I visited a small maker of teaching robots that sells to schools and university labs from a catalogue. Its course now covers driving in any direction without steering, and it has nothing to teach that on. It needs a mobile robot platform on four driven 60 mm mecanum wheels, the size its worksheets assume. It expects to sell about 500 a year.

What the platform must do:

- Carry 2 kg of pupils' equipment.
- Drive at 0.2 m/s or more, both forwards and sideways, and turn on the spot.
- Report the travel of each wheel in steps of 0.5 mm or finer.
- Weigh no more than 1.8 kg with its battery.
- Fit a storage tray of 300 x 300 x 100 mm.
- Run on smooth, hard indoor floors, and pass over course markers 8 mm high that lie between its wheels.
- Run on 12 V at a rated 17 W, and last a 45-minute lesson on one charge.
- Charge in place from the schools' existing chargers, which give a constant current of 0.9 A through a three-pin GX16 plug.
- Stop at one press of a button that cuts the battery off from the drive.
- Be programmed over USB with the Arduino tools that the pupils know.

Teachers want the drive and wiring in plain view, since explaining them is part of the lesson. They also want to replace a failed unit themselves with hand tools.

The maker assembles everything by hand at a bench. Its moulding press takes only parts that fit in a palm, and it can't cut gears.

The designer's answer:

**What a wheel has to carry**

I expect the platform to weigh 1.6 kg, so with the payload it is 3.6 kg, or 8.8 N a wheel. Four wheels on a rigid frame can rock, and then one diagonal pair takes everything: 17.7 N a wheel. I size the drive for that.

A mecanum roller turns freely, so the floor can only push along the roller's axis, at 45 degrees. With a friction coefficient of 1, 17.7 N of load gives 12.5 N forwards and 12.5 N sideways. The torque at which the wheel slips is 12.5 N x 0.03 m = 0.38 N m. Accelerating the loaded robot at 1 m/s² takes only 3.6 x 1 x 0.03 / 4 = 0.03 N m a wheel.

At 0.2 m/s the wheel turns at 64 rpm. The motor bridges drop 2 to 3 V of the 12 V, so a 60 rpm gearmotor would give about 0.15 m/s and fail. I choose a 22 mm coreless planetary gearmotor, 80 to 1, with 120 rpm unloaded, 0.5 N m rated and 1.5 N m stalled. It gives 0.38 m/s on a full 12 V and about 0.3 m/s behind the bridge. The wheel slips before the motor passes its rating. The maker can't cut gears, so the motor and gearhead come as one unit.

**Four motors across one plate**

The motors could lie lengthwise and drive through bevels or belts, which would allow a narrower body. That adds four transmissions to make and adjust. In line with its wheel, each unit reaches 65 mm inward from the gearhead's face to the edge of its encoder board. With the faces 169 mm apart, two units still leave 39 mm between them. The track is 225 mm, and the overall width is 264 mm over the wheel nuts. Direct drive fits, so I take it.

The wheelbase is 198 mm. Between the two encoder plugs that point inward this leaves a bay of 153 mm for boards, battery and switch panel. Stacking the boards on the battery would shorten the robot. But the battery under its strap is 33 mm high, and boards with their cables need about 50 mm. On a deck 16.5 mm above the floor that fills the tray's 100 mm, with no room for a shelf between them. They go side by side.

The frame is one flat sheet of aluminium 5052, 230 x 176 x 2 mm. A folded tray would be stiffer, but its walls would hide the drive. The flat sheet is stiff enough: 20 N in the middle of a 198 mm span bends it by F L³ / 48 E I = 0.4 mm. At 1 mm thick it would be eight times that. Steel of the same size would add about 420 g and take the robot past 1.8 kg.

Each motor hangs on an angle bracket of 2 mm steel, tapped M2 in its foot, so four screws from below release a whole drive. The wheel's middle is 28 mm outside the gearhead, and the point of contact wanders about 10 mm to either side of it along each roller. At 17.7 N upward and 12.5 N sideways, the upright sees up to 1000 N mm across its row of screw holes, where 17.7 mm of width is left. That is 85 MPa. With the forward 12.5 N added, the 4 mm output shaft sees up to 186 MPa at the gearhead's face.

Pupils' equipment can't lie on the plate, where boards, battery and the slack of the power leads leave no room. Four hexagonal aluminium posts, 60 mm long, stand beside the drives and carry an open shelf, 169 x 176 mm, of the same 2 mm sheet as the plate. The cables reach about 70 mm above the floor: posts of 55 mm would clear them by 1.5 mm, these clear them by 6.5 mm. Four windows leave the wiring in view. Two hook-and-loop straps are to hold the equipment to the 16 mm ribs between them, but they aren't in the model yet. With 20 N in the middle the ribs see 38 MPa and the shelf sags by about 1.7 mm. At 1 mm thick it would sag by 14 mm, down onto the cables.

**A wheel from sheet and small mouldings**

The rollers could sit in a moulded rim with eight slanted forks, but that needs a difficult tool, and once more for the other hand. I use two aluminium side plates, 1.5 mm thick, each with eight tabs bent to 45 degrees. They bolt to a moulded PA6 core with three M3 bolts. The left-hand blank is the right-hand one turned over. A key on each end of the core lets a plate seat only with its tabs in line with those opposite.

Eight rollers, 30 mm long, follow the 60 mm circle. The critical size is the barrel's diameter, because the axle nuts swing close to the floor. With an 11 mm barrel their corners would reach a radius of 30.1 mm, outside the tread. At 13 mm they reach 29.2 mm, which leaves about 0.75 mm.

A roller running straight on M2 studding would wear on the thread. So the axle clamps a 3 mm stainless sleeve between the tabs, and two flanged brass bushes turn on it with 0.4 mm of end play. The roller is a hard PP core with a TPE tread moulded over it.

A turned aluminium hub joins wheel and shaft. A set screw bears on the shaft's flat, two flats 7 mm apart drive the core, and one M4 screw holds the wheel on.

**Counting the travel**

An encoder on the wheel would need many slots for 0.5 mm. On the motor's rear shaft, three blades and two light gates give 12 counts a turn. Through the gearhead that makes 960 a wheel turn, or 188.5 / 960 = 0.2 mm. A moulded cup clamps on the motor's tail and holds the small encoder board.

**Power and wiring**

A constant-current charger rules out a bare lithium pack. Ten AA NiMH cells in two layers give 12 V and 1.8 Ah. A bent aluminium strap holds them through a foam pad. The GX16 socket and a latching button share a small panel at the side. A diode behind the socket keeps its bare pins dead. But 0.9 A fills 1.8 Ah in little over two hours, and nothing ends the charge: cells left on it overheat and can burst. The charging lead needs a cut-off with a sensor on the cells and a timer, latched until the charger is unplugged; its limits and place have to be worked out.

The controller has two motor channels and the Arduino header pattern. A second board plugs on top and adds two more, with headers for the encoders. Encoder ribbons run in one tied bundle over the boards, and motor leads go to screw terminals. No lead passes through the plate.

**Putting it together**

The standoffs and the shelf's posts go on first, then the four complete drive units, the switch panel, the two boards and the battery. Each wheel is built on the bench. Its tie nuts stay off until the rollers are in: a plate lifted by 1 mm opens the tabs by 0.7 mm, enough to slip a sleeve between them. Hubs and wheels follow, then the encoder plugs, the cable ties, the battery plug and, last, the shelf. For service, a wheel comes off with one screw and the shelf with four.

**Check against the brief**

- Wheels, 60 mm: met.
- Payload, 2 kg: not fully shown. Shelf and plate bear it, with 38 and 8 MPa where 5052-H32 yields at about 160, and so do the brackets, with 85 MPa against 140 for DC01. But the shafts' 186 MPa reverses at every turn, their flat is a notch, and their steel isn't stated: the gearmotor's supplier must confirm the load before release. The straps must be added. The life of the gearhead's sleeve bearings under the overhung wheel is to be tested.
- Speed, 0.2 m/s: met by calculation, about 0.3 m/s forwards and sideways. Diagonally only two wheels drive, and it is slower. Turning on the spot: met, with the left wheels running against the right.
- Travel steps, 0.5 mm: met, 0.2 mm.
- Mass, 1.8 kg: met, 1.6 kg. The charge cut-off and the straps must stay within the other 0.2 kg.
- Tray: met, 258 x 264 mm over wheels and nuts and 81 mm high over the shelf's screws. The ribbon loops bow at most 2 mm past the wheels.
- Smooth, hard floors: not met yet. The axle nuts have 0.75 mm less the squeeze of the treads, which leaves an estimated 0.2 mm with the shelf and the payload. When the frame rocks onto one diagonal pair, the load doubles and the extra squeeze would put the nuts on the floor. The treads must be harder or the nuts smaller, and the result is to be tested.
- Markers, 8 mm: met. The lowest screw end is 10 mm above the floor, and about 9 mm with plate and treads loaded.
- 12 V and 17 W: met by calculation. At the grip limit the motors take 0.9 A and the boards 0.24 A, about 14 W. Four motors at rated torque would take 29 W, but the wheels slip first.
- Lesson, 45 minutes: met. 1.8 Ah at 17 W lasts 76 minutes.
- Charging in place: not met until the charge ends by itself. Stop button: met, one press breaks the feed to both boards, and its 10 A rating covers the 5.2 A of four stalled motors. USB: the controller has a socket, but its processor and bootloader aren't named yet, so programming with the Arduino tools is still to be shown. Both must be ones that these tools support, and an upload is to be tested.
- View and service: met for complete drive units, boards and battery. A motor alone is soldered to its encoder board, so changing it takes an iron.

The weak spots are these:

- There is no suspension, so on an uneven floor a wheel loses grip and the robot drifts.
- On carpet the axle nuts would drag.
- Equipment on the shelf hides the boards from above, and they are then seen only from the sides.
- A wheel jammed by hand puts up to 1.5 N m on one M3 set screw, which is to be tested.
- The front right encoder uses the I2C pins, so the two can't be used together.
- With both rear motors stalled, the upper board draws 2.9 A through a 3 A header contact until the motors' fuses open. The contact's heating has to be measured before release.

The model that follows doesn't have the charge cut-off or the straps yet, its axle nuts can touch the floor, and its shafts and USB programming are still to be confirmed. All this holds up its release, and no school should charge a robot before the cut-off has passed its test.

design.py (build123d, millimetres) builds the pieces and their assembly, and ends with product, the parts list, where each made piece names the folder of its shop programs. Its other words: bodies: what moves as one, the first standing still; joins: how the copies of a body hold; joints: a tree, each at 0 in the pose drawn; holds_by: the pair that keeps a setting, or hand, or load; couples: gears, screws, belts and cables; rolls: how it runs on the floor; cables: drawn only; order: each copy with the way it comes from, and how far; show: about six seconds of the product at work; along: threaded on before the wire is fixed; in_place: wound, tied or threaded where it sits; carries: the load of its use; yearly: how many are made in a year; spec: the ratings, loads, sizes and flows of such a product; drives: what moves each axis; tools: tool points with their payload; unit: two parts of one bought reducer or screw. Part 1 of 2:

FILE: design.py
"""Teaching robot on four driven 60 mm mecanum wheels. The front is -x, the switch side -y."""
from math import acos, atan2, cos, degrees, hypot, pi, radians, sin, sqrt, tan

from build123d import *


UP = (Align.CENTER, Align.CENTER, Align.MIN)
DOWN = (Align.CENTER, Align.CENTER, Align.MAX)
DRAFT = 0.6  # of all mouldings, degrees
SLOPE = tan(radians(DRAFT))
M2_CLEAR, M3_CLEAR, M4_CLEAR = 2.4, 3.4, 4.3
WASHER_T, STUD_L, STANDOFF_DEPTH, SET_SCREW_L = 0.8, 6, 4, 4

# Chassis
WHEEL_R, WHEEL_W = 30, 31
WHEELBASE, TRACK = 198, 225
PLATE_L, PLATE_W, PLATE_T, PLATE_CORNER = 230, 176, 2, 1
AXIS_H = 13.5  # motor axis above the plate
DECK = WHEEL_R - AXIS_H
BELLY = DECK - PLATE_T

# Payload shelf, of the plate's sheet; its posts stand beside the drives, clear of boards and cables
SHELF_L, SHELF_W, SHELF_RIB, SHELF_CORNER = 169, PLATE_W, 16, 4
SHELF_POSTS = [(x, y) for x in (-80.5, 80.5) for y in (-84, 84)]
SHELF_POST_L, SHELF_POST_DEPTH = 60, 8
SHELF_Z = DECK + SHELF_POST_L

# Motor bracket; z runs outward along the motor's axis from the gearhead's face
FACE_Y = 84.5
BRACKET_W, BRACKET_H, BRACKET_FOOT, BRACKET_T, BRACKET_BEND = 29, 26, 29, 2, 2
BRACKET_CORNER, FOOT_CORNER = 3, 2
FOOT_HOLES = [(x, z) for x in (-10.5, 10.5) for z in (-6.5, -23.5)]
FOOT_THREAD, FOOT_PITCH = 2, 0.4  # one diameter deep in the foot

# Gearmotor
MOTOR_D, MOTOR_END = 22, -51
COVER_L, RING_L, FLANGE_L = 2.5, 16, 2
GEAR_FLATS, FLUTE_R, FLUTE_ANGLE = 20.2, 0.8, 29
CAN_START = -COVER_L - RING_L - FLANGE_L
LABEL_START, LABEL_L, LABEL_ARC = -22.5, 17, 170
BOSS_D, BOSS_H, BOSS_HOLE = 10, 1.8, 10.3
FACE_PCD, FACE_SCREWS, FACE_DEPTH = 16, (90, 210, 330), 4
SHAFT_D, SHAFT_FLAT, SHAFT_L, FLAT_L = 3.98, 1.5, 15, 10
RATIO, GEAR_BORE, STAGE_L, PLANET_D, SUN_D = 80, 18, 4.4, 6.6, 4
ROTOR_D, ROTOR_END, WINDING_D, MAGNET_D = 2, -61, 18.6, 16  # the rear shaft's end is knurled to 2.2 for the vane
TAG_X, TAG_Y, TAG_L = 7, 2.2, 3

# Encoder; the cup's z starts where its collar ends
CUP_Z, COLLAR_L, CUP_L, CUP_D, CUP_BORE = -49, 6, 15.5, 25.6, 22.4
CUP_TOP, STOP_BORE, STOP_L = 12.5, 19, 1.2
LUG_X, LUG_TOP, LUG_H, SLIT, CLAMP_X = 17, 5.5, 13, 1.5, 14.3
CLAMP_CLEAR, CLAMP_PILOT = 2.4, 1.7
SHUT_OFF = 4  # degrees that the slit's edges lean below the collar, where the mould's halves shut on each other
LEAD_GAP, GATE_GAP, POST_W, POST_PILOT, POST_DEPTH = 5, 8.4, 3.8, 1.3, 5.4
VANE_Z = -8.5
VANE_R, VANE_T, VANE_ROOT, VANE_BLADES, VANE_HUB, VANE_HUB_L, VANE_BORE = 9.8, 1, 6, 3, 5, 3, 1.96  # pressed on flush with the shaft's end
ENCODER_X, ENCODER_W, ENCODER_T = (-19.5, 15.5), 15, 1.2
ENCODER_HOLES, ENCODER_HOLE = [(-13.5, -5.2), (11, 0)], 1.9
POST_CORE = (ENCODER_HOLES[1][0], -3)
MOTOR_PADS, MOTOR_PAD_HOLE = [(13.4, -5.2), (13.4, 5.2)], 1.2
TAIL_PADS, TAIL_PAD_HOLE = [(14, -2.5), (14, 2.5)], 0.8  # the motor's own tails, behind its fuse
GATES, GATE, GATE_SLOT = [(-2.3, 0), (2.3, 0)], (2.8, 5.6, 5), (2.4, 3.8)  # 30 degrees apart, a quarter of a blade's pitch
GATE_PINS, GATE_HOLE = [(-0.75, -2.2), (0.75, -2.2), (0.75, 2.2), (-0.75, 2.2)], 0.6
PH_AT, PH_PITCH, PH_PIN, PH_HOLE = (-13.5, 2.5), 2, 0.5, 0.75  # JST PH, four ways
PH_W, PH_H, PH_FRONT, PH_BACK, PH_PLUG_END = 9.9, 4.8, -6.2, 1.4, -9

# Wheel; z runs outward from its middle, x through a roller and a tie bolt
ROLLERS, ROLLER_L, ROLLER_TILT = 8, 30, 45
ROLLER_D, ROLLER_END_D, ROLLER_EDGE = 13, 8.8, 0.5
ROLLER_CIRCLE = WHEEL_R - ROLLER_D / 2
SPOOL_D, SPOOL_END_D, SPOOL_BORE = 7.6, 6.4, 3.6  # the hard core under the tread
BUSH_FLANGE_D, BUSH_FLANGE_T = 6, 0.4
BUSH_SEAT, BUSH_D, BUSH_BORE, BUSH_L, BUSH_LEAD_IN = 4.5, 4.58, 3.2, 3, 0.3  # a straight knurl stands 0.1 proud of the shank
SLEEVE_D, SLEEVE_BORE, SLEEVE_L = 3, 2.2, 31.2  # the nuts clamp the sleeve and leave the roller 0.4 of end play
AXLE_D, AXLE_L = 2, 41  # 1.5 pitches stand out of each nut
AXLE_NUT_FLATS, AXLE_NUT_HEX, AXLE_NUT_COLLAR = 4, 1.9, 0.9
STAR_T, STAR_BEND, STAR_BORE = 1.5, 1.5, 14.3
TAB_R, TAB_HOLE, TAB_INSIDE = 2.7, 2.2, 17.6
SLIT_W, SLIT_ROOT = 1.5, 4.6
TIE_PCD, TIE_BOLTS, TIE_L = 23, 3, 35
CORE_D, CORE_L, CORE_BOSS = 32, WHEEL_W - 2 * STAR_T, 14
CORE_WALL, CORE_WEB, CORE_TUBE, CORE_RIB, CORE_FILLET = 2, 2, 6, 2, 0.5
KEY_W, KEY_R, KEY_H, KEY_PLAY, KEY_LEAD_IN = 1.6, 8.1, 1.3, 0.2, 0.3  # on each boss, beside a tie bolt: a plate seats only with its tabs in line
WELL_D, WELL_Z = 9.4, 10.5
TAB_START = SLEEVE_L / 2 * sqrt(2) - CORE_L / 2 - STAR_BEND * tan(radians(ROLLER_TILT / 2))  # where a tab leaves the flat
TAB_REACH = CORE_L / 2 * sqrt(2) - SLEEVE_L / 2 - STAR_BEND * tan(radians(ROLLER_TILT / 2))  # from its bend to the axle

# Hub; z starts at the motor's end
HUB_Z, HUB_D, HUB_COLLAR = 4, 12, 8
SET_SCREW_Z, SET_SCREW_D, SET_SCREW_PITCH = 4.5, 3, 0.5
HUB_BORE, HUB_BORE_L, HUB_PILOT, HUB_PILOT_L = 4, 10.7, 3.8, 13.5  # the bore's step stops on the shaft's chamfer, 0.4 short of the motor screws' heads
SPIGOT_D, SPIGOT_FLATS, SPIGOT_FLAT_L, SPIGOT_END, SPIGOT_PLAY = 9, 7, 13, 8.5, 0.15  # tapered to the core's draft
HUB_THREAD, HUB_PITCH, HUB_THREAD_L, HUB_TAP_DRILL, EDGE_BREAK = 4, 0.7, 10, 3.3, 0.4
WHEEL_Z = TRACK / 2 - FACE_Y
HUB_L = WHEEL_Z + SPIGOT_END - HUB_Z

# Name, end and side of the chassis, hand of the rollers, and angle as parked
WHEELS = [("front left", -1, -1, 1, 210), ("rear left", 1, -1, -1, 75), ("rear right", 1, 1, 1, 212), ("front right", -1, 1, -1, 323)]

# Battery, ten AA cells (IEC HR6) in two layers
BATTERY_AT = (35, 45)
CELL_D, CELL_L, CELL_PITCH, CELLS, WRAP = 13.8, 50, 14.3, 5, 0.2
BATTERY_W = 54
BATTERY_L, BATTERY_H = (CELLS - 1) * CELL_PITCH + CELL_D + 2 * WRAP, 2 * (CELL_D + WRAP)
PACK_LEADS = [(-2 * CELL_PITCH + 3, 10), (-2 * CELL_PITCH, 7)]
FOAM_T, FOAM_PINCHED, FOAM_SINK = 5, 3.4, 0.2  # squeezed by a third; it is drawn at its free thickness, into pack and strap
FOAM_W, FOAM_FLAT, FOAM_END, FOAM_CURL, FOAM_BEND = BATTERY_W, 32, 16, 9, 14
THIN_T, THIN_BEND = 1.5, 1.5  # sheet of the strap and the switch bracket
STRAP_W, STRAP_SPAN, STRAP_L, STRAP_HOLES = 30, 58, 86, 73
STRAP_H = BATTERY_H + FOAM_PINCHED + THIN_T

# Switch bracket; its origin is the middle of the front's lower edge
PANEL_AT = (43.5, -69)
PANEL_L, PANEL_H, PANEL_CUT, PANEL_FOOT = 60, 39, 10, 16
PANEL_HOLE, PANEL_PITCH, PANEL_HOLE_Z = 16.3, 28, 21.5  # for M16 x 1 barrels
PANEL_SCREWS = [(-25, 9.5), (25, 9.5)]
BARREL_D, BARREL_L, PANEL_NUT, PANEL_NUT_T = 16, 7, 19, 2.5
GX_FLANGE, GX_FLANGE_T, GX_FRONT, GX_FACE, GX_BORE, GX_KEY, GX_PCD, GX_PIN, GX_CUPS = 19, 1.5, 7, 2.5, 13.2, 2.2, 7.6, 2, -12  # GX16, three pins
GX_PINS = [(GX_PCD / 2 * cos(radians(a)), GX_PCD / 2 * sin(radians(a))) for a in (20, 150, 270)]
BEZEL_D, BEZEL_H, CAP_D, CAP_H, CAP_TRAVEL, SWITCH_L, SWITCH_TAG_L = 18, 5.5, 15, 9, 2.5, 17, 5
SWITCH_TAGS = [(-3.5, 0), (3.5, 0)]

# Boards; places on them are (along, across) from the controller's corner by the USB socket
BOARD_AT, BOARD_T, STANDOFF_L, STACK_GAP = (-74, -78), 1.6, 5, 11.5
CONTROLLER_L, CONTROLLER_W, CONTROLLER_CORNER, BOARD_HOLE = 90, 80, 3, 3.2
BOARD_SCREWS, SPARE_HOLE = [(15.24, 10.5), (6.2, 67.7), (85, 9.5), (85, 73.5)], (66.04, 53.7)
SHIELD_EDGES, PLUG_ROOM = (8.3, 61.3), 0.4  # plugs on the controller's servo and analogue rows pass these edges with this room
SHIELD_OUTLINE = [(11.5, SHIELD_EDGES[0]), (66, SHIELD_EDGES[0]), (66, 12.8), (80, 12.8), (80, 56), (72.8, 56), (72.8, SHIELD_EDGES[1]), (11.5, SHIELD_EDGES[1])]
SHIELD_CORNER = 0.8
PITCH, PIN_D, PIN_HOLE, STRIP_H, STRIP_W = 2.54, 0.7, 1, 8.5, 2.5
PIN_TAIL, SOCKET_DEPTH, STACKER_TAIL = 3, 6, 10.6
DIGITAL_ROW, ANALOG_ROW = 10.5, 58.76  # Arduino shield pattern
SOCKETS = [(8, 32.77, DIGITAL_ROW), (8, 54.61, DIGITAL_ROW), (8, 36.83, ANALOG_ROW), (6, 57.15, ANALOG_ROW)]  # ways and middle
STACKERS = [*SOCKETS[:2], (6, SOCKETS[2][1] + PITCH, ANALOG_ROW), SOCKETS[3]]
TERMINAL_PITCH, TERMINAL_FRONT, TERMINAL_BACK, TERMINAL_H, TERMINAL_CAGE, TERMINAL_HOLE = 5, 4, 3.6, 10, 3.8, 1.3
CONTROLLER_TERMINALS = [(4, 85.8, 27.5, 90), (2, 85.8, 52, 90), (2, 4.2, 9.5, -90)]  # poles, middle, turn: motors, battery, servo supply
SHIELD_TERMINALS = [(4, 76.2, 33.5, 90), (2, 15.7, 56.2, -90), (2, 15.7, 20.7, -90)]
ENCODER_HEADERS = [(46.8, 52.74), (52.1, 52.74), (52.07, 17.54), (57.4, 52.74)]  # in the order of the wheels
HEADER_TURNS = (0, 0, 180, 0)  # the phases lie toward the stackers, so that the four leads are alike
HEADER_BASE, CRIMP_H = 2.5, 14
HEADER_WAYS = [(x * PITCH / 2, y * PITCH) for x, y in ((-1, 1), (-1, -1), (1, -1), (1, 0), (1, 1))]  # ground, two phases, 5 V, spare; the sixth has no pin and is blanked in the plug, as a key
CONTROLLER_Z = DECK + STANDOFF_L
SHIELD_Z = CONTROLLER_Z + BOARD_T + STACK_GAP

# Harness
POWER_D, LEAD_D, TAIL_D, RIBBON_D, TWIST = 2.4, 1.6, 0.8, 1.3, 15
BIG_PLUG, SMALL_PLUG = (32, 13, 8, 6.2), (25, 9.5, 6, 4.2)  # length as mated, width, height, pitch
BATTERY_PLUG_AT = Pos(-9.5, 54, 44) * Rot(0, 0, 90) * Rot(0, -10, 0) * Rot(-35, 0, 0)
SWITCH_PLUG_AT = Pos(74, 21, 56.5) * Rot(0, 0, -31)
CHARGE_PLUG_AT = Pos(80, 48, 53) * Rot(0, 0, -44)
SHRINK_WALL, SHRINK_L, SHRINK_LAP = 0.45, 17, 3
DIODE_D, DIODE_L, DIODE_LEAD_D, DIODE_LEAD_L = 3.3, 6.8, 0.8, 4  # DO-15, under the sleeve of the charging socket's plus pin
SOLDER_CUP, SOLDER_CUP_L = 1, 2
SPLICE_D, SPLICE_TIP, SPLICE_L, SPLICE_DEPTH = 6.2, 3.6, 20, 8
SPLICES_AT = [(72, -4, 28, 0), (57, -3, 29, 20)]  # plus and minus: the mouth, and its turn from +y
TIE_BUNDLE, TIE_W, TIE_T, TIE_HEAD = 8, 2.5, 1, (5, 4.7, 3.6)
BUNDLE_Y, BUNDLE_Z, BUNDLE_TIES = -23, 59, (-87, -54, 26)
POWER_TIES = [(-41, 34, 33, -30), (-47, 43, 54, -30), (9, 11, 32, 0), (34, 9, 32, 0)]  # middle and heading: two on the coiled slack, two beside the battery


# ---------------------------------------------------------------- chassis

def on_deck(along, across):
    """A place on the boards, in the chassis."""
    return BOARD_AT[0] + across, BOARD_AT[1] + along


FOOT_SCREWS = [(end * WHEELBASE / 2 + x, side * (FACE_Y + z)) for _, end, side, _, _ in WHEELS for x, z in FOOT_HOLES]
STRAP_SCREWS = [(BATTERY_AT[0], BATTERY_AT[1] + way * STRAP_HOLES / 2) for way in (-1, 1)]
SWITCH_SCREWS = [(PANEL_AT[0] + x, PANEL_AT[1] + y) for x, y in PANEL_SCREWS]
STANDOFFS = [on_deck(*hole) for hole in BOARD_SCREWS]


def make_base_plate():
    with BuildPart() as plate:
        with BuildSketch():
            RectangleRounded(PLATE_L, PLATE_W, PLATE_CORNER)
        extrude(amount=PLATE_T)
        with Locations(*FOOT_SCREWS):
            Hole(M2_CLEAR / 2)
        with Locations(*STRAP_SCREWS, *SWITCH_SCREWS, *STANDOFFS, *SHELF_POSTS):
            Hole(M3_CLEAR / 2)
    return plate.part


def make_payload_shelf():
    """Four windows between ribs, which straps can go round."""
    along, across = (SHELF_L - SHELF_RIB) / 2, (SHELF_W - SHELF_RIB) / 2
    with BuildPart() as shelf:
        with BuildSketch():
            RectangleRounded(SHELF_L, SHELF_W, SHELF_CORNER)
            with GridLocations(along, across, 2, 2):
                RectangleRounded(along - SHELF_RIB, across - SHELF_RIB, SHELF_CORNER, mode=Mode.SUBTRACT)
        extrude(amount=PLATE_T)
        with Locations(*SHELF_POSTS):
            Hole(M3_CLEAR / 2)
    return shelf.part


def corner(sketch, *points):
    """The corners of a sketch at these points."""
    return [v for v in sketch.vertices() if any(hypot(v.X - x, v.Y - y) < 0.01 for x, y in points)]


def make_motor_bracket():
    top, heel, toe = BRACKET_H - AXIS_H, -AXIS_H, BRACKET_T - BRACKET_FOOT
    with BuildPart() as bracket:
        with BuildSketch(Plane.YZ) as side:
            Polygon((top, 0), (top, BRACKET_T), (heel, BRACKET_T), (heel, toe), (heel + BRACKET_T, toe), (heel + BRACKET_T, 0), align=None)
            fillet(corner(side, (heel, BRACKET_T)), BRACKET_BEND + BRACKET_T)
            fillet(corner(side, (heel + BRACKET_T, 0)), BRACKET_BEND)
        extrude(amount=BRACKET_W / 2, both=True)
        fillet(bracket.edges().filter_by(Axis.Z).group_by(Axis.Y)[-1], BRACKET_CORNER)
        fillet(bracket.edges().filter_by(Axis.Y).group_by(Axis.Z)[0], FOOT_CORNER)
        Cylinder(BOSS_HOLE / 2, BRACKET_T, align=UP, mode=Mode.SUBTRACT)
        with PolarLocations(FACE_PCD / 2, len(FACE_SCREWS), FACE_SCREWS[0]):
            Cylinder(M2_CLEAR / 2, BRACKET_T, align=UP, mode=Mode.SUBTRACT)
        with Locations(*[Location((x, heel, z), (-90, 0, 0)) for x, z in FOOT_HOLES]):
            Cylinder(FOOT_THREAD / 2, BRACKET_T, align=UP, mode=Mode.SUBTRACT)
    return bracket.part


def make_battery_strap():
    t, out, end = THIN_T, STRAP_SPAN / 2, STRAP_L / 2
    with BuildPart() as strap:
        with BuildSketch(Plane.YZ) as side:
            Polygon((0, STRAP_H - t), (out - t, STRAP_H - t), (out - t, 0), (end, 0), (end, t), (out, t), (out, STRAP_H), (0, STRAP_H), align=None)
            fillet(corner(side, (out - t, 0), (out, STRAP_H)), THIN_BEND + t)
            fillet(corner(side, (out, t), (out - t, STRAP_H - t)), THIN_BEND)
            mirror(about=Plane.YZ)
        extrude(amount=STRAP_W / 2, both=True)
        feet = strap.edges().filter_by(Axis.Z).group_by(Axis.Y)
        fillet(feet[0] + feet[-1], PLATE_CORNER)
        with GridLocations(1, STRAP_HOLES, 1, 2):
            Hole(M3_CLEAR / 2)
    return strap.part


def make_switch_bracket():
    t = THIN_T
    with BuildPart() as bracket:
        with BuildSketch(Plane.YZ) as side:
            Polygon((0, 0), (PANEL_FOOT, 0), (PANEL_FOOT, t), (t, t), (t, PANEL_H), (0, PANEL_H), align=None)
            fillet(corner(side, (0, 0)), THIN_BEND + t)
            fillet(corner(side, (t, t)), THIN_BEND)
        extrude(amount=PANEL_L / 2, both=True)
        chamfer(bracket.edges().filter_by(Axis.Y).group_by(Axis.Z)[-1], PANEL_CUT)
        fillet(bracket.edges().filter_by(Axis.Z).group_by(Axis.Y)[-1], PLATE_CORNER)
        with Locations(*PANEL_SCREWS):
            Hole(M3_CLEAR / 2)
        with Locations(Plane.XZ), Locations((-PANEL_PITCH / 2, PANEL_HOLE_Z), (PANEL_PITCH / 2, PANEL_HOLE_Z)):
            Hole(PANEL_HOLE / 2)
    return bracket.part


def make_foam_pad():
    """Its ends curl up where the strap pinches the middle."""
    radius = FOAM_BEND + FOAM_T
    with BuildPart() as pad:
        Box(FOAM_FLAT / 2, FOAM_W, FOAM_T, align=(Align.MIN, Align.CENTER, Align.MIN))
        revolve(pad.faces().sort_by(Axis.X)[-1], Axis((FOAM_FLAT / 2, 0, radius), (0, -1, 0)), FOAM_CURL)
        extrude(pad.faces().sort_by(Axis.X)[-1], amount=FOAM_END)
        mirror(about=Plane.YZ)
    return pad.part


def make_battery_cells():
    with BuildPart() as cells:
        with BuildSketch(Plane.XZ), Locations((0, BATTERY_H / 2)), GridLocations(CELL_PITCH, CELL_D + 0.02, CELLS, 2):
            Circle(CELL_D / 2 - 0.02)
        extrude(amount=CELL_L / 2, both=True)
    return cells.part


def make_battery_sleeve():
    with BuildPart() as sleeve:
        with BuildSketch(Plane.XZ), Locations((0, BATTERY_H / 2)):
            RectangleRounded(BATTERY_L, BATTERY_H, CELL_D / 2 + WRAP)
        extrude(amount=BATTERY_W / 2, both=True)
        fillet(sleeve.faces().filter_by(Axis.Y).edges(), 1.5)
        with BuildSketch(Plane.XZ), Locations((0, BATTERY_H / 2)):
            RectangleRounded(BATTERY_L - 2 * WRAP, BATTERY_H - 2 * WRAP, CELL_D / 2)
        extrude(amount=CELL_L / 2, both=True, mode=Mode.SUBTRACT)
        with BuildSketch(Plane.XZ), Locations(*PACK_LEADS):
            Circle(POWER_D / 2 + WRAP)
        extrude(amount=-CELL_L, mode=Mode.SUBTRACT)
    return sleeve.part


# ---------------------------------------------------------------- gearmotor, bought as one unit

def gearhead_section():
    with BuildSketch() as section:
        Circle(MOTOR_D / 2)
        Rectangle(GEAR_FLATS, GEAR_FLATS, mode=Mode.INTERSECT)
        for start in (-FLUTE_ANGLE, FLUTE_ANGLE):
            with PolarLocations(MOTOR_D / 2, 4, start):
                Circle(FLUTE_R, mode=Mode.SUBTRACT)
    return section.sketch


def make_gearhead_cover():
    with BuildPart() as cover:
        Cone(MOTOR_D / 2 + 1, GEAR_FLATS / 2 - EDGE_BREAK, COVER_L, align=DOWN)
        extrude(gearhead_section(), amount=-COVER_L, mode=Mode.INTERSECT)
        Cylinder(GEAR_BORE / 2 + 0.4, FACE_DEPTH + 0.5, align=DOWN)
        Cylinder(BOSS_D / 2, BOSS_H, align=UP)
        chamfer(cover.edges().sort_by(Axis.Z)[-1], EDGE_BREAK)
        Hole(SHAFT_D / 2 + 0.02)
        with PolarLocations(FACE_PCD / 2, len(FACE_SCREWS), FACE_SCREWS[0]):
            Hole(1, FACE_DEPTH)
    return cover.part


def make_gearhead_ring():
    with BuildPart() as ring:
        extrude(Pos(0, 0, -COVER_L) * gearhead_section(), amount=-RING_L)
        Hole(GEAR_BORE / 2)
        Hole(GEAR_BORE / 2 + 0.4, FACE_DEPTH + 0.5)
    return ring.part


def make_gearhead_flange():
    with BuildPart() as flange:
        with Locations((0, 0, CAN_START)):
            Cylinder(MOTOR_D / 2, FLANGE_L, align=UP)
        chamfer(flange.edges().filter_by(GeomType.CIRCLE), EDGE_BREAK)
        Hole(SUN_D / 2 + 0.5)
    return flange.part


def make_output_shaft():
    """The shaft with the three carriers and their planets, without teeth."""
    with BuildPart() as shaft:
        with Locations((0, 0, SHAFT_L)):
            Cylinder(SHAFT_D / 2, SHAFT_L + FACE_DEPTH + 1, align=DOWN)
        chamfer(shaft.edges().sort_by(Axis.Z)[-1], EDGE_BREAK)
        with Locations((-SHAFT_FLAT, 0, SHAFT_L)):
            Box(SHAFT_D, SHAFT_D, FLAT_L, align=(Align.MAX, Align.CENTER, Align.MAX), mode=Mode.SUBTRACT)
        for stage in range(3):
            with Locations((0, 0, -FACE_DEPTH - 0.6 - stage * STAGE_L)):
                Cylinder(GEAR_BORE / 2 - 1, 1.4, align=DOWN)
                if stage < 2:
                    Cylinder(SUN_D / 2, STAGE_L, align=DOWN)
                with Locations((0, 0, -1.4)), PolarLocations((SUN_D + PLANET_D) / 2 + 0.2, 3, 60 * stage):
                    Cylinder(PLANET_D / 2, STAGE_L - 1.7, align=DOWN)
    return shaft.part


def make_motor_can():
    """The can, with the fixed magnet inside the winding, and the brush tags."""
    length = CAN_START - MOTOR_END
    with BuildPart() as can:
        with Locations((0, 0, MOTOR_END)):
            Cylinder(MOTOR_D / 2, length, align=UP)
            chamfer(can.edges().filter_by(GeomType.CIRCLE), EDGE_BREAK)
            with Locations((0, 0, 3)):
                Cylinder(WINDING_D / 2 + 0.3, length - 4.5, align=UP, mode=Mode.SUBTRACT)
            with Locations((0, 0, length)):
                Cylinder(MAGNET_D / 2, length - 8, align=DOWN)
            with Locations((TAG_X, -TAG_Y), (TAG_X, TAG_Y)):
                Box(1.5, 0.4, TAG_L, align=DOWN)
        Hole(ROTOR_D / 2 + 0.02)
    return can.part


def make_motor_rotor():
    """Shaft, sun pinion, commutator disc and the self-supporting winding."""
    front = -FACE_DEPTH - 2.3 - 2 * STAGE_L
    with BuildPart() as rotor:
        with Locations((0, 0, MOTOR_END + 3.2)):
            Cylinder(WINDING_D / 2, CAN_START - MOTOR_END - 6, align=UP)
            with Locations((0, 0, 2.5)):
                Cylinder(MAGNET_D / 2 + 0.3, -MOTOR_END, align=UP, mode=Mode.SUBTRACT)
        with Locations((0, 0, front)):
            Cylinder(ROTOR_D / 2, front - ROTOR_END, align=DOWN)
            Cylinder(SUN_D / 2, STAGE_L - 1, align=DOWN)
        chamfer(rotor.edges().sort_by(Axis.Z)[0], 0.3)
    return rotor.part


def make_motor_label():
    with BuildPart() as label:
        with BuildSketch(Plane.XZ.rotated((0, 0, 90 - LABEL_ARC / 2))), Locations((MOTOR_D / 2, LABEL_START)):
            Rectangle(0.15, LABEL_L, align=(Align.MIN, Align.MAX))
        revolve(axis=Axis.Z, revolution_arc=LABEL_ARC)
    return label.part


# ---------------------------------------------------------------- encoder

def cup_posts():
    """Middle, across and along, of the two board screws in the cup."""
    return [(x, VANE_Z - y) for x, y in ENCODER_HOLES]


def make_encoder_cup():
    """Split from end to end, so that the clamp screw draws the seat shut over its draft."""
    seat = MOTOR_END - CUP_Z
    with BuildPart() as cup:
        with BuildSketch() as collar:
            Circle(CUP_D / 2)
            with Locations((LUG_X, LUG_TOP)):
                RectangleRounded(LUG_X, LUG_H, 0.8, align=Align.MAX)
        extrude(amount=COLLAR_L, taper=DRAFT)
        Cone(CUP_D / 2 - CUP_L * SLOPE, CUP_D / 2, CUP_L, align=DOWN)
        for x, z in cup_posts():
            out, foot = x + (POST_W / 2 if x > 0 else -POST_W / 2), sqrt((CUP_BORE / 2) ** 2 - (min(abs(x), CUP_BORE / 2) - POST_W / 2) ** 2) - 5
            with BuildSketch():
                with Locations((x, CUP_TOP + 1)):
                    Rectangle(POST_W, POST_DEPTH + 2.5, align=(Align.CENTER, Align.MAX))
                with BuildLine():
                    Polyline((out, CUP_TOP - POST_DEPTH - 1.5), (out * 0.72, CUP_TOP - POST_DEPTH - 1.5), (out * 0.72, foot), (out * 0.8, foot), close=True)
                make_face()
            extrude(amount=z - POST_W / 2 - 0.3, taper=DRAFT)
        split(bisect_by=Plane.XZ.offset(-CUP_TOP), keep=Keep.TOP)
        with Locations((0, 0, seat)):  # seat for the can, stop, and the vane's room
            Cone(MOTOR_D / 2, MOTOR_D / 2 + (COLLAR_L - seat) * SLOPE, COLLAR_L - seat, align=UP, mode=Mode.SUBTRACT)
            Cylinder(STOP_BORE / 2, STOP_L, align=DOWN, mode=Mode.SUBTRACT)
        with Locations((0, 0, seat - STOP_L)):
            Cone(CUP_BORE / 2 + CUP_L * SLOPE, CUP_BORE / 2, CUP_L, align=DOWN, mode=Mode.SUBTRACT)
        with Locations((0, 0, COLLAR_L - EDGE_BREAK)):
            Cone(MOTOR_D / 2, MOTOR_D / 2 + EDGE_BREAK, EDGE_BREAK, align=UP, mode=Mode.SUBTRACT)
        with BuildSketch() as slit:  # through the collar, and on past the stop
            Rectangle(2 * LUG_X, SLIT, align=(Align.MIN, Align.CENTER))
        extrude(amount=COLLAR_L, taper=-DRAFT, mode=Mode.SUBTRACT)
        extrude(slit.sketch, amount=seat - STOP_L, taper=SHUT_OFF, mode=Mode.SUBTRACT)
        with BuildSketch(Plane.XY.offset(seat - STOP_L)), Locations((CUP_BORE / 2, 0)):  # way for the motor's tails
            Rectangle(2 * POST_W, LEAD_GAP)
        extrude(amount=-CUP_L, taper=-DRAFT, mode=Mode.SUBTRACT)
        with BuildSketch(Plane.XY.offset(VANE_Z + GATE[1] / 2 + 0.5)), Locations((0, CUP_TOP)):  # window for the light gates
            Rectangle(GATE_GAP, 2 * POST_W)
        extrude(amount=-CUP_L, taper=-DRAFT, mode=Mode.SUBTRACT)
        add(cup_pins(), mode=Mode.SUBTRACT)
    return cup.part


def cup_pins():
    """The holes that open upward: two pilots for the board, one that cores out the long post, and the clamp's clearance hole and pilot."""
    with BuildPart() as pins:
        with Locations(*[Location((x, CUP_TOP, z), (-90, 0, 0)) for x, z in (*cup_posts(), POST_CORE)]):
            Cylinder(POST_PILOT / 2, POST_DEPTH, align=DOWN)
        with Locations(Location((CLAMP_X, 0, COLLAR_L / 2), (-90, 0, 0))):
            Cone(CLAMP_CLEAR / 2, CLAMP_CLEAR / 2 + CUP_TOP * SLOPE, CUP_TOP, align=UP)
            Cone(CLAMP_PILOT / 2 - (LUG_H - LUG_TOP) * SLOPE, CLAMP_PILOT / 2, LUG_H - LUG_TOP + 0.5, align=DOWN)
    return pins.part


def make_encoder_vane():
    """Three blades and two gates give 12 counts a motor turn, 960 a wheel turn."""
    with BuildPart() as vane:
        with BuildSketch(Plane.XY.offset(-VANE_T / 2)):
            with PolarLocations(0, VANE_BLADES, 90):
                spread = 2 * VANE_R * tan(radians(90 / VANE_BLADES))
                Polygon((0, 0), (2 * VANE_R, -spread), (2 * VANE_R, spread), align=None)
            Circle(VANE_ROOT)
            Circle(VANE_R, mode=Mode.INTERSECT)
        extrude(amount=VANE_T)
        with Locations((0, 0, -VANE_T / 2)):
            Cylinder(VANE_HUB / 2, VANE_HUB_L, align=DOWN)
        Hole(VANE_BORE / 2)
        chamfer(vane.edges().filter_by(GeomType.CIRCLE).group_by(Axis.Z)[-1].sort_by(SortBy.RADIUS)[0], 0.3)
    return vane.part


def make_encoder_board():
    with BuildPart() as board:
        with BuildSketch(), Locations((sum(ENCODER_X) / 2, 0)):
            Rectangle(ENCODER_X[1] - ENCODER_X[0], ENCODER_W)
        extrude(amount=ENCODER_T)
        with Locations(*ENCODER_HOLES):
            Hole(ENCODER_HOLE / 2)
        with Locations(*MOTOR_PADS):
            Hole(MOTOR_PAD_HOLE / 2)
        with Locations(*TAIL_PADS):
            Hole(TAIL_PAD_HOLE / 2)
        with Locations(*GATES), Locations(*GATE_PINS):
            Hole(GATE_HOLE / 2)
        with Locations(PH_AT), GridLocations(1, PH_PITCH, 1, 4):
            Hole(PH_HOLE / 2)
    return board.part


def make_light_gate():
    with BuildPart() as gate:
        Box(*GATE, align=DOWN)
        with Locations((0, 0, -GATE[2])):
            Box(GATE[0], *GATE_SLOT, align=UP, mode=Mode.SUBTRACT)
        with Locations(*GATE_PINS):
            Cylinder(0.22, ENCODER_T + 0.6, align=UP)
    return gate.part


def make_encoder_socket():
    with BuildPart() as socket:
        with Locations((PH_BACK, 0)):
            Box(PH_BACK - PH_FRONT, PH_W, PH_H, align=(Align.MAX, Align.CENTER, Align.MIN))
        with Locations((-1.5, 0, PH_H / 2)):
            Box(-PH_FRONT, PH_W - 1.2, PH_H - 1.2, align=(Align.MAX, Align.CENTER, Align.CENTER), mode=Mode.SUBTRACT)
            Box(-PH_FRONT, 2 * PH_PITCH, PH_H, align=(Align.MAX, Align.CENTER, Align.MIN), mode=Mode.SUBTRACT)  # keyway
        with GridLocations(1, PH_PITCH, 1, 4):
            Cylinder(PH_PIN / 2, ENCODER_T + 1, align=DOWN)
            with Locations(Location((0, 0, PH_H / 2), (0, -90, 0))):
                Cylinder(PH_PIN / 2, -PH_FRONT - 1.5, align=UP)
    return socket.part


def make_encoder_plug():
    with BuildPart() as plug:
        with Locations((PH_PLUG_END, 0, PH_H / 2)):
            back = (Align.MIN, Align.CENTER, Align.CENTER)
            Box(-PH_PLUG_END - 1.5, PH_W - 1.3, PH_H - 1.3, align=back)
            Box(-PH_PLUG_END - 1.5, 2 * PH_PITCH - 0.2, PH_H / 2, align=(Align.MIN, Align.CENTER, Align.MIN))  # key
            Box(1, PH_W, PH_H - 0.4, align=back)
        with Locations(Location((PH_PLUG_END, 0, PH_H / 2), (0, 90, 0))), GridLocations(1, PH_PITCH, 1, 4):
            Cylinder(PH_PIN / 2, -PH_PLUG_END, align=UP, mode=Mode.SUBTRACT)
            Cylinder(RIBBON_D / 2 + 0.1, 3, align=UP, mode=Mode.SUBTRACT)
    return plug.part


# ---------------------------------------------------------------- wheel

def spigot_r(z):
    """Radius of the hub's taper, z below its tip."""
    return SPIGOT_D / 2 + z * SLOPE


def make_hub():
    with BuildPart() as hub:
        with BuildSketch(Plane.XZ) as half:
            Polygon((0, 0), (HUB_D / 2, 0), (HUB_D / 2, HUB_COLLAR), (spigot_r(HUB_L - HUB_COLLAR), HUB_COLLAR), (spigot_r(0), HUB_L), (0, HUB_L), align=None)
            chamfer(corner(half, (HUB_D / 2, 0), (HUB_D / 2, HUB_COLLAR), (spigot_r(0), HUB_L)), EDGE_BREAK)
        revolve(axis=Axis.Z)
        with Locations((0, 0, HUB_L)), GridLocations(1, 2 * SPIGOT_FLATS, 1, 2):
            Box(HUB_D, SPIGOT_FLATS, SPIGOT_FLAT_L, align=DOWN, mode=Mode.SUBTRACT)
        Hole(HUB_TAP_DRILL / 2)
        with Locations((0, 0, HUB_L)):
            CounterSinkHole(HUB_THREAD / 2, HUB_THREAD / 2 + EDGE_BREAK, HUB_THREAD_L, 90)
        with Locations(Rot(180, 0, 0)):
            CounterSinkHole(HUB_BORE / 2, HUB_BORE / 2 + EDGE_BREAK, HUB_BORE_L, 90)
            Hole(HUB_PILOT / 2, HUB_PILOT_L)
        with Locations(Location((0, 0, SET_SCREW_Z), (0, -90, 0))):
            Cylinder(SET_SCREW_D / 2, HUB_D, align=UP, mode=Mode.SUBTRACT)
    return hub.part


def make_wheel_core():
    r, half, depth = CORE_D / 2, CORE_L / 2, SPIGOT_END + WHEEL_W / 2
    with BuildPart() as core:
        Cone(r, r - half * SLOPE, half, align=UP)
        Cylinder(CORE_BOSS / 2, WHEEL_W / 2, align=UP)
        chamfer(core.edges().sort_by(Axis.Z)[-1], EDGE_BREAK)
        with BuildPart(mode=Mode.SUBTRACT) as pockets:  # three pockets between rim, boss, bolt tubes and ribs
            with Locations((0, 0, CORE_WEB / 2)):
                Cone(r - CORE_WALL - half * SLOPE, r - CORE_WALL, half, align=UP)
                Cone(CORE_BOSS / 2 + (half + 2) * SLOPE, CORE_BOSS / 2 + 2 * SLOPE, half, align=UP, mode=Mode.SUBTRACT)
                with PolarLocations(TIE_PCD / 2, TIE_BOLTS):
                    Cone(CORE_TUBE / 2 + half * SLOPE, CORE_TUBE / 2, half, align=UP, mode=Mode.SUBTRACT)
            with BuildSketch(Plane.XY.offset(CORE_WEB / 2)), PolarLocations(TIE_PCD / 2, TIE_BOLTS):
                Rectangle(TIE_PCD / 2, CORE_RIB)
            extrude(amount=half, taper=DRAFT, mode=Mode.SUBTRACT)
            fillet([e for e in pockets.edges() if e.center().Z < half], CORE_FILLET)
        with PolarLocations(TIE_PCD / 2, TIE_BOLTS):
            Cone(M3_CLEAR / 2, M3_CLEAR / 2 + half * SLOPE, half, align=UP, mode=Mode.SUBTRACT)
        with BuildSketch(Plane.YZ) as key:
            with Locations((0, half)):
                Rectangle(KEY_W, KEY_H, align=(Align.CENTER, Align.MIN))
            chamfer(key.vertices().group_by(Axis.Y)[-1], KEY_LEAD_IN)
        extrude(amount=KEY_R)
        mirror(about=Plane.XY)
        with Locations((0, 0, WELL_Z)):
            Cone(WELL_D / 2, WELL_D / 2 + half * SLOPE, half, align=UP, mode=Mode.SUBTRACT)
        with BuildPart(mode=Mode.SUBTRACT):  # the hub's socket, with two driving flats
            with Locations((0, 0, SPIGOT_END)):
                Cone(spigot_r(depth) + SPIGOT_PLAY / 2, spigot_r(0) + SPIGOT_PLAY / 2, depth, align=DOWN)
            with BuildSketch(Plane.XY.offset(SPIGOT_END)), GridLocations(1, 2 * SPIGOT_FLATS + SPIGOT_PLAY, 1, 2):
                Rectangle(HUB_D, SPIGOT_FLATS)
            extrude(amount=1 - SPIGOT_FLAT_L, taper=DRAFT, mode=Mode.SUBTRACT)
            with Locations((0, 0, -WHEEL_W / 2)):
                Cone(spigot_r(depth) + 0.5, spigot_r(depth) - 0.5, 1, align=UP)
        Hole(M4_CLEAR / 2)
    return core.part


def star_sketch():
    """The flat middle of a side plate: eight arms, each ending where its tab is bent."""
    outside, step = ROLLER_CIRCLE + TAB_R, 360 / ROLLERS
    root = Vector(TAB_INSIDE - SLIT_W / 2, SLIT_ROOT)
    tip = Vector(outside, TAB_START).rotate(Axis.Z, step)
    way = degrees(atan2(tip.Y - root.Y, tip.X - root.X) + acos(SLIT_W / 2 / (tip - root).length))
    leave = root + Vector(SLIT_W / 2, 0).rotate(Axis.Z, way)
    with BuildSketch() as star:
        with BuildLine():
            for k in range(ROLLERS):
                a, b, c, low, d, e = (Vector(p).rotate(Axis.Z, k * step) for p in ((outside, TAB_START), (TAB_INSIDE, TAB_START), (TAB_INSIDE, SLIT_ROOT), root - Vector(0, SLIT_W / 2), leave, tip))
                Polyline(a, b, c)
                ThreePointArc(c, low, d)
                Line(d, e)
        make_face()
        Circle(STAR_BORE / 2, mode=Mode.SUBTRACT)
        Rectangle(KEY_R + KEY_PLAY, KEY_W + KEY_PLAY, align=(Align.MIN, Align.CENTER), mode=Mode.SUBTRACT)  # notch for the core's key
        with PolarLocations(TIE_PCD / 2, TIE_BOLTS):
            Circle(M3_CLEAR / 2, mode=Mode.SUBTRACT)
    return star.sketch


def tab_sketch():
    """A tab beyond its bend, which ends on y = 0."""
    eye, heel = Vector(ROLLER_CIRCLE, TAB_REACH), Vector(TAB_INSIDE, 0)
    way = degrees(atan2(heel.Y - eye.Y, heel.X - eye.X) - acos(TAB_R / (heel - eye).length))
    touch = eye + Vector(TAB_R, 0).rotate(Axis.Z, way)
    with BuildSketch() as tab:
        with BuildLine():
            Polyline(touch, heel, (ROLLER_CIRCLE + TAB_R, 0), eye + Vector(TAB_R, 0))
            ThreePointArc(eye + Vector(TAB_R, 0), eye + Vector(0, TAB_R), touch)
        make_face()
        with Locations(eye):
            Circle(TAB_HOLE / 2, mode=Mode.SUBTRACT)
    return tab.sketch


def make_right_hand_plate():
    hinge = Axis((0, TAB_START, -STAR_BEND), (-1, 0, 0))
    with BuildPart() as tab:
        with BuildSketch(Plane.XZ.offset(-TAB_START)), Locations((TAB_INSIDE, 0)):
            Rectangle(ROLLER_CIRCLE + TAB_R - TAB_INSIDE, STAR_T, align=Align.MIN)
        revolve(axis=hinge, revolution_arc=ROLLER_TILT)
        slanted = Pos(hinge.position) * Rot(-ROLLER_TILT, 0, 0) * Pos(0, 0, STAR_BEND)
        extrude(slanted * tab_sketch(), amount=STAR_T, dir=(0, 1, 1))
    with BuildPart() as plate:
        extrude(star_sketch(), amount=STAR_T, dir=(0, 0, 1))
        with PolarLocations(0, ROLLERS):
            add(tab.part)
    return plate.part


def make_left_hand_plate():
    right = make_right_hand_plate()
    with BuildPart() as plate:
        mirror(right, about=Plane.XZ)
    return plate.part


def spool_outline():
    """Half the section of a roller's hard core, without its bore."""
    with BuildSketch(Plane.XZ) as half:
        Polygon((0, -ROLLER_L / 2), (SPOOL_END_D / 2, -ROLLER_L / 2), (SPOOL_D / 2, 0), (SPOOL_END_D / 2, ROLLER_L / 2), (0, ROLLER_L / 2), align=None)
    return half.sketch


def make_roller_core():
    with BuildPart() as core:
        revolve(spool_outline(), Axis.Z)
        with Locations(Rot(0, 0, 0), Rot(180, 0, 0)):
            Cone(SPOOL_BORE / 2, SPOOL_BORE / 2 + ROLLER_L / 2 * SLOPE, ROLLER_L / 2, align=UP, mode=Mode.SUBTRACT)
            with Locations((0, 0, ROLLER_L / 2)):
                Cylinder(BUSH_SEAT / 2, BUSH_L, align=DOWN, mode=Mode.SUBTRACT)
    return core.part


def make_roller_tread():
    """The barrel's arc follows the wheel's 60 mm circle; its ends are chamfered to pass the side plates."""
    with BuildPart() as tread:
        with BuildSketch(Plane.XZ) as half:
            with BuildLine():
                arc = ThreePointArc((ROLLER_END_D / 2, -ROLLER_L / 2), (ROLLER_D / 2, 0), (ROLLER_END_D / 2, ROLLER_L / 2))
                Polyline(arc @ 1, (0, ROLLER_L / 2), (0, -ROLLER_L / 2), arc @ 0)
            make_face()
            chamfer(half.vertices().group_by(Axis.X)[-1], ROLLER_EDGE)
        revolve(axis=Axis.Z)
        revolve(spool_outline(), Axis.Z, mode=Mode.SUBTRACT)
    return tread.part


def make_roller_bush():
    """The flange stands on z = 0 and takes the thrust."""
    with BuildPart() as bush:
        Cylinder(BUSH_FLANGE_D / 2, BUSH_FLANGE_T, align=UP)
        Cylinder(BUSH_D / 2, BUSH_L - BUSH_FLANGE_T, align=DOWN)
        chamfer(bush.edges().sort_by(Axis.Z)[0], BUSH_LEAD_IN)
        Hole(BUSH_BORE / 2)
    return bush.part


def make_roller_sleeve():
    with BuildPart() as sleeve:
        Cylinder(SLEEVE_D / 2, SLEEVE_L)
        Hole(SLEEVE_BORE / 2)
    return sleeve.part


# ---------------------------------------------------------------- boards and their connectors

def on_board(along, across, z=0, turn=0):
    return Location((along, -across, z), (0, 0, turn))


def make_controller():
    with BuildPart() as board:
        with BuildSketch():
            RectangleRounded(CONTROLLER_L, CONTROLLER_W, CONTROLLER_CORNER, align=(Align.MIN, Align.MAX))
            with Locations(*[on_board(*hole) for hole in (*BOARD_SCREWS, SPARE_HOLE)]):
                Circle(BOARD_HOLE / 2, mode=Mode.SUBTRACT)
            for poles, along, across, _ in CONTROLLER_TERMINALS:
                with Locations(on_board(along, across)), GridLocations(1, TERMINAL_PITCH, 1, poles):
                    Circle(TERMINAL_HOLE / 2, mode=Mode.SUBTRACT)
            for ways, along, across in SOCKETS:
                with Locations(on_board(along, across)), GridLocations(PITCH, 1, ways, 1):
                    Circle(PIN_HOLE / 2, mode=Mode.SUBTRACT)
        extrude(amount=BOARD_T)
    return board.part


def shield_outline():
    with BuildSketch() as outline:
        Polygon(*[(along, -across) for along, across in SHIELD_OUTLINE[::-1]], align=None)
        fillet(outline.vertices(), SHIELD_CORNER)
    return outline.sketch


def make_expansion_board():
    with BuildPart() as board:
        with BuildSketch():
            add(shield_outline())
            for poles, along, across, _ in SHIELD_TERMINALS:
                with Locations(on_board(along, across)), GridLocations(1, TERMINAL_PITCH, 1, poles):
                    Circle(TERMINAL_HOLE / 2, mode=Mode.SUBTRACT)
            for ways, along, across in STACKERS:
                with Locations(on_board(along, across)), GridLocations(PITCH, 1, ways, 1):
                    Circle(PIN_HOLE / 2, mode=Mode.SUBTRACT)
            with Locations(*[on_board(*at) for at in ENCODER_HEADERS]), GridLocations(PITCH, PITCH, 2, 3):
                Circle(PIN_HOLE / 2, mode=Mode.SUBTRACT)
        extrude(amount=BOARD_T)
    return board.part


def make_terminal_housing(poles):
    """The wires enter from -y."""
    with BuildPart() as housing:
        with BuildSketch(Plane.YZ):
            Polygon((-TERMINAL_FRONT, 0), (TERMINAL_BACK, 0), (TERMINAL_BACK, 6.4), (TERMINAL_BACK - 0.4, TERMINAL_H), (1.4 - TERMINAL_FRONT, TERMINAL_H), (-TERMINAL_FRONT, 6.4), align=None)
        extrude(amount=poles * TERMINAL_PITCH / 2, both=True)
        with GridLocations(TERMINAL_PITCH, 1, poles, 1):
            with Locations((0, -TERMINAL_FRONT, 1.2)):
                Box(TERMINAL_CAGE, TERMINAL_FRONT + 2.4, 5.2, align=(Align.CENTER, Align.MIN, Align.MIN), mode=Mode.SUBTRACT)
            with Locations((0, 0, 6)):
                Cylinder(1.85, TERMINAL_H, align=UP, mode=Mode.SUBTRACT)
            Cylinder(0.5, 4, mode=Mode.SUBTRACT)
    return housing.part


def make_terminal_clamp():
    """One pole's cage, solder pin and screw."""
    with BuildPart() as clamp:
        with Locations((0, 0, 1.2)):
            Box(TERMINAL_CAGE, 4.8, 5.2, align=UP)
            Cylinder(0.5, 4.4, align=DOWN)
        with Locations((0, 0, 2)):
            Box(POWER_D + 0.2, 6, 3.2, align=UP, mode=Mode.SUBTRACT)
        with Locations((0, 0, 6.4)):
            Cylinder(1.8, 2.8, align=UP)
        with Locations((0, 0, 9.2)):
            Box(4, 0.6, 1.6, mode=Mode.SUBTRACT)
    return clamp.part


def make_socket_strip(ways, tail):
    with BuildPart() as strip:
        Box(ways * PITCH, STRIP_W, STRIP_H, align=UP)
        with GridLocations(PITCH, 1, ways, 1):
            Cylinder(PIN_D / 2, tail, align=DOWN)
            with Locations((0, 0, STRIP_H)):
                Box(1.1, 1.1, 1, align=DOWN, mode=Mode.SUBTRACT)
                Cylinder(PIN_D / 2, SOCKET_DEPTH, align=DOWN, mode=Mode.SUBTRACT)
    return strip.part


def make_encoder_header():
    with BuildPart() as header:
        Box(2 * PITCH, 3 * PITCH, HEADER_BASE, align=UP)
        with Locations((0, 0, -PIN_TAIL)), Locations(*HEADER_WAYS):
            Cylinder(PIN_D / 2, PIN_TAIL + STRIP_H, align=UP)
    return header.part


def make_crimp_housing():
    with BuildPart() as housing:
        Box(2 * PITCH, 3 * PITCH, CRIMP_H, align=UP)
        with Locations(*HEADER_WAYS):
            Cylinder(PIN_D / 2, STRIP_H, align=UP, mode=Mode.SUBTRACT)
            with Locations((0, 0, CRIMP_H)):
                Box(1.8, 1.8, CRIMP_H + HEADER_BASE - STRIP_H, align=DOWN, mode=Mode.SUBTRACT)
    return housing.part


# ---------------------------------------------------------------- button, charging socket, plugs; the panel's front is z = 0

def make_charge_socket_shell():
    with BuildPart() as shell:
        Cylinder(BARREL_D / 2, GX_FRONT, align=UP)
        chamfer(shell.edges().sort_by(Axis.Z)[-1], EDGE_BREAK)
        Cylinder(GX_FLANGE / 2, GX_FLANGE_T, align=UP)
        Cylinder(BARREL_D / 2, BARREL_L, align=DOWN)
        with Locations(*[(0, 0, z) for z in range(2, GX_FRONT)]):  # the coupling thread
            Torus(BARREL_D / 2, 0.35, mode=Mode.SUBTRACT)
        Hole(GX_BORE / 2)
        with Locations((0, 0, -2)):  # groove for the insert's bead
            Cylinder(GX_BORE / 2 + 0.4, 1, mode=Mode.SUBTRACT)
        with Locations((0, -GX_BORE / 2, -BARREL_L)):  # key
            Cylinder(GX_KEY / 2, BARREL_L + GX_FRONT - 0.5, align=UP)
    return shell.part


def make_charge_socket_insert():
    with BuildPart() as insert:
        with Locations((0, 0, GX_FACE)):
            Cylinder(GX_BORE / 2, GX_FACE + BARREL_L + 1, align=DOWN)
        with Locations((0, 0, -2)):
            Cylinder(GX_BORE / 2 + 0.4, 1)
        with Locations(*GX_PINS):
            Hole(GX_PIN / 2)
            Cylinder(GX_PIN / 2 + 0.5, 1, mode=Mode.SUBTRACT)
        with Locations((0, -GX_BORE / 2)):
            Hole(GX_KEY / 2)
    return insert.part


def make_charge_socket_pin():
    with BuildPart() as pin:
        with Locations((0, 0, GX_CUPS)):
            Cylinder(GX_PIN / 2, GX_FRONT - 1.5 - GX_CUPS, align=UP)
        fillet(pin.edges().sort_by(Axis.Z)[-1], 0.7)
        Cylinder(GX_PIN / 2 + 0.5, 1)  # collar, moulded in
        with Locations((0, 0, GX_CUPS)):
            Cylinder(SOLDER_CUP / 2, SOLDER_CUP_L, align=UP, mode=Mode.SUBTRACT)
    return pin.part


def make_panel_nut():
    with BuildPart() as nut:
        with BuildSketch(Plane.XY.offset(-THIN_T)):
            RegularPolygon(PANEL_NUT / 2, 6, major_radius=False, rotation=30)
            Circle(BARREL_D / 2, mode=Mode.SUBTRACT)
        extrude(amount=-PANEL_NUT_T)
    return nut.part


def make_button_body():
    with BuildPart() as body:
        Cylinder(BEZEL_D / 2, BEZEL_H, align=UP)
        fillet(body.edges().sort_by(Axis.Z)[-1], 0.5)
        Cylinder(BARREL_D / 2, BARREL_L, align=DOWN)
        Cylinder(BARREL_D / 2 - 0.8, SWITCH_L, align=DOWN)
        with Locations((0, 0, 1)):
            Cylinder(CAP_D / 2 + 0.1, BEZEL_H, align=UP, mode=Mode.SUBTRACT)
        with Locations(*[(x, y, -SWITCH_L) for x, y in SWITCH_TAGS]):
            Box(0.5, 2.3, SWITCH_TAG_L, align=DOWN)
    return body.part


def make_button_cap():
    with BuildPart() as cap:
        with Locations((0, 0, CAP_H)):
            Cylinder(CAP_D / 2, CAP_H - 1 - CAP_TRAVEL, align=DOWN)
        fillet(cap.edges().sort_by(Axis.Z)[-1], 0.7)
    return cap.part


def make_inline_socket(size):
    """The hooded half of a two-pole plug, with its latch; it lies along x, leads at -x."""
    length, width, height, pitch = size
    with BuildPart() as hood:
        with BuildSketch(Plane.YZ.offset(-length / 2)):
            RectangleRounded(width, height, 1)
        extrude(amount=0.6 * length)
        with BuildSketch(Plane.YZ.offset(-0.2 * length)):
            Rectangle(width - 1.8, height - 1.8)
        extrude(amount=length, mode=Mode.SUBTRACT)
        with Locations((-0.1 * length, 0, height / 2)):
            Box(0.15 * length, pitch / 1.5, 1.4, align=UP)
            with Locations((0.13 * length, 0, 0.6)):
                Box(0.41 * length, pitch / 1.5, 0.8, align=UP)
        with BuildSketch(Plane.YZ.offset(-length / 2)), GridLocations(pitch, 1, 2, 1):
            Circle(POWER_D / 2 + 0.5)
        extrude(amount=4, mode=Mode.SUBTRACT)
    return hood.part

def make_inline_plug(size):
    length, width, height, pitch = size
    with BuildPart() as plug:
        with BuildSketch(Plane.YZ.offset(length / 2)):
            RectangleRounded(width - 0.6, height - 0.6, 1)
        extrude(amount=-0.4 * length)
        with BuildSketch(Plane.YZ.offset(length / 2)):
            Rectangle(width - 1.8, height - 1.8)
        extrude(amount=-0.7 * length)
        with BuildSketch(Plane.YZ.offset(length / 2)), GridLocations(pitch, 1, 2, 1):
            Circle(POWER_D / 2 + 0.5)
        extrude(amount=-4, mode=Mode.SUBTRACT)
    return plug.part


def make_shrink_sleeve(bore):
    with BuildPart() as sleeve:
        Cylinder(bore / 2 + SHRINK_WALL, SHRINK_L + SHRINK_LAP - 1, align=DOWN)
        Hole(bore / 2)
    return sleeve.part


def make_charge_diode():
    """The anode's lead ends on z = 0."""
    with BuildPart() as diode:
        Cylinder(DIODE_LEAD_D / 2, DIODE_L + 2 * DIODE_LEAD_L, align=DOWN)
        with Locations((0, 0, -DIODE_LEAD_L)):
            Cylinder(DIODE_D / 2, DIODE_L, align=DOWN)
    return diode.part


def make_splice():
    """Three wires enter side by side at z = 0, and are crimped together in its closed end."""
    with BuildPart() as splice:
        with BuildSketch(Plane.XZ) as half:
            Polygon((0, 0), (0, -SPLICE_L), (SPLICE_TIP / 2, -SPLICE_L), (SPLICE_D / 2, -SPLICE_L / 2), (SPLICE_D / 2, 0), align=None)
            fillet(corner(half, (SPLICE_TIP / 2, -SPLICE_L)), 1)
        revolve(axis=Axis.Z)
        Hole(SPLICE_D / 2 - SHRINK_WALL, SPLICE_DEPTH)
    return splice.part


def make_cable_tie():
    """Round a bundle that runs along x, head up."""
    with BuildPart() as tie:
        with BuildSketch(Plane.YZ):
            Circle(TIE_BUNDLE / 2 + TIE_T)
        extrude(amount=TIE_W / 2, both=True)
        with BuildSketch(Plane.XY.offset(TIE_BUNDLE / 2)):
            RectangleRounded(TIE_HEAD[1], TIE_HEAD[0], 1)
        extrude(amount=TIE_HEAD[2])
        with BuildSketch(Plane.YZ):
            Circle(TIE_BUNDLE / 2)
        extrude(amount=TIE_W, both=True, mode=Mode.SUBTRACT)
    return tie.part


# ---------------------------------------------------------------- standard fasteners

def make_pan_screw(d, length, head, high, tapping=False):
    with BuildPart() as screw:
        Cylinder(head / 2, high, align=UP)
        fillet(screw.edges().sort_by(Axis.Z)[-1], 0.52 * high)
        Cylinder(d / 2, length, align=DOWN)
        chamfer(screw.edges().sort_by(Axis.Z)[0], 0.4 * d if tapping else 0.12 * d)
        with Locations((0, 0, high)), PolarLocations(0, 2, 0, 180):
            Box(0.5 * head, 0.2 * d, 0.55 * high, align=DOWN, mode=Mode.SUBTRACT)
    return screw.part


def make_cap_screw(d, length, head, key):
    with BuildPart() as screw:
        Cylinder(head / 2, d, align=UP)
        Cylinder(d / 2, length, align=DOWN)
        ends = screw.edges().filter_by(GeomType.CIRCLE).sort_by(Axis.Z)
        chamfer([ends[0], ends[-1]], 0.1 * d)
        with BuildSketch(Plane.XY.offset(d)):
            RegularPolygon(key / 2, 6, major_radius=False)
        extrude(amount=-0.55 * d, mode=Mode.SUBTRACT)
    return screw.part


def make_stud(d, length, key=0):
    """A threaded rod, or with a key a set screw."""
    with BuildPart() as stud:
        Cylinder(d / 2, length, align=DOWN)
        chamfer(stud.edges().sort_by(Axis.Z)[0], 0.12 * d)
        if key:
            with BuildSketch():
                RegularPolygon(key / 2, 6, major_radius=False)
            extrude(amount=-key, mode=Mode.SUBTRACT)
    return stud.part


def make_nut(d, flats, high, collar):
    """A nut with a nylon ring in its collar."""
    with BuildPart() as nut:
        with BuildSketch():
            RegularPolygon(flats / 2, 6, major_radius=False)
        extrude(amount=high)
        Cylinder(0.475 * flats, high + collar, align=UP)
        chamfer(nut.edges().sort_by(Axis.Z)[-1], 0.07 * flats)
        Hole(d / 2)
    return nut.part


def make_washer():
    with BuildPart() as washer:
        Cylinder(4.5, WASHER_T, align=UP)
        Hole(M4_CLEAR / 2)
    return washer.part


def make_shelf_post():
    with BuildPart() as post:
        with BuildSketch():
            RegularPolygon(2.75, 6, major_radius=False)
        extrude(amount=SHELF_POST_L)
        Cylinder(1.5, SHELF_POST_DEPTH, align=UP, mode=Mode.SUBTRACT)
        with Locations((0, 0, SHELF_POST_L)):
            Cylinder(1.5, SHELF_POST_DEPTH, align=DOWN, mode=Mode.SUBTRACT)
    return post.part


def make_standoff():
    with BuildPart() as standoff:
        with BuildSketch():
            RegularPolygon(2.75, 6, major_radius=False)
        extrude(amount=STANDOFF_L)
        Cylinder(1.5, STUD_L, align=DOWN)
        with Locations((0, 0, STANDOFF_L)):
            Hole(1.5, STANDOFF_DEPTH)
    return standoff.part


# ---------------------------------------------------------------- places

OVER = Rot(180, 0, 0)
DRIVES = [Pos(end * WHEELBASE / 2, side * FACE_Y, WHEEL_R) * Rot(0, 0, 90 + 90 * side) * Rot(90, 0, 0) for _, end, side, _, _ in WHEELS]
SHAFTS = [drive * Rot(0, 0, wheel[4]) for drive, wheel in zip(DRIVES, WHEELS)]
CENTRES = [shaft * Pos(0, 0, WHEEL_Z) for shaft in SHAFTS]
SPINDLES = [centre * Rot(0, 0, k * 360 / ROLLERS) * Pos(ROLLER_CIRCLE, 0, 0) * Rot(-wheel[3] * ROLLER_TILT, 0, 0) for centre, wheel in zip(CENTRES, WHEELS) for k in range(ROLLERS)]
ROLLER_ENDS = [spindle * turn for spindle in SPINDLES for turn in (Location(), OVER)]
TIES = [centre * Rot(0, 0, k * 360 / TIE_BOLTS) * Pos(TIE_PCD / 2, 0, 0) for centre in CENTRES for k in range(TIE_BOLTS)]
CUPS = [drive * Pos(0, 0, CUP_Z) for drive in DRIVES]
ENCODERS = [cup * Pos(0, CUP_TOP, VANE_Z) * Rot(-90, 0, 0) for cup in CUPS]
PH_SOCKETS = [encoder * Pos(*PH_AT, ENCODER_T) for encoder in ENCODERS]
CONTROLLER = Pos(*BOARD_AT, CONTROLLER_Z) * Rot(0, 0, 90)
SHIELD = Pos(*BOARD_AT, SHIELD_Z) * Rot(0, 0, 90)
TERMINALS = [(poles, board * on_board(along, across, BOARD_T, turn)) for board, rows in ((CONTROLLER, CONTROLLER_TERMINALS), (SHIELD, SHIELD_TERMINALS)) for poles, along, across, turn in rows]
HEADERS = [SHIELD * on_board(*at, BOARD_T, turn) for at, turn in zip(ENCODER_HEADERS, HEADER_TURNS)]
BATTERY = Pos(*BATTERY_AT, DECK)
PANEL = Pos(*PANEL_AT, DECK)
CHARGER, BUTTON = (PANEL * Pos(way * PANEL_PITCH / 2, 0, PANEL_HOLE_Z) * Rot(90, 0, 0) for way in (-1, 1))
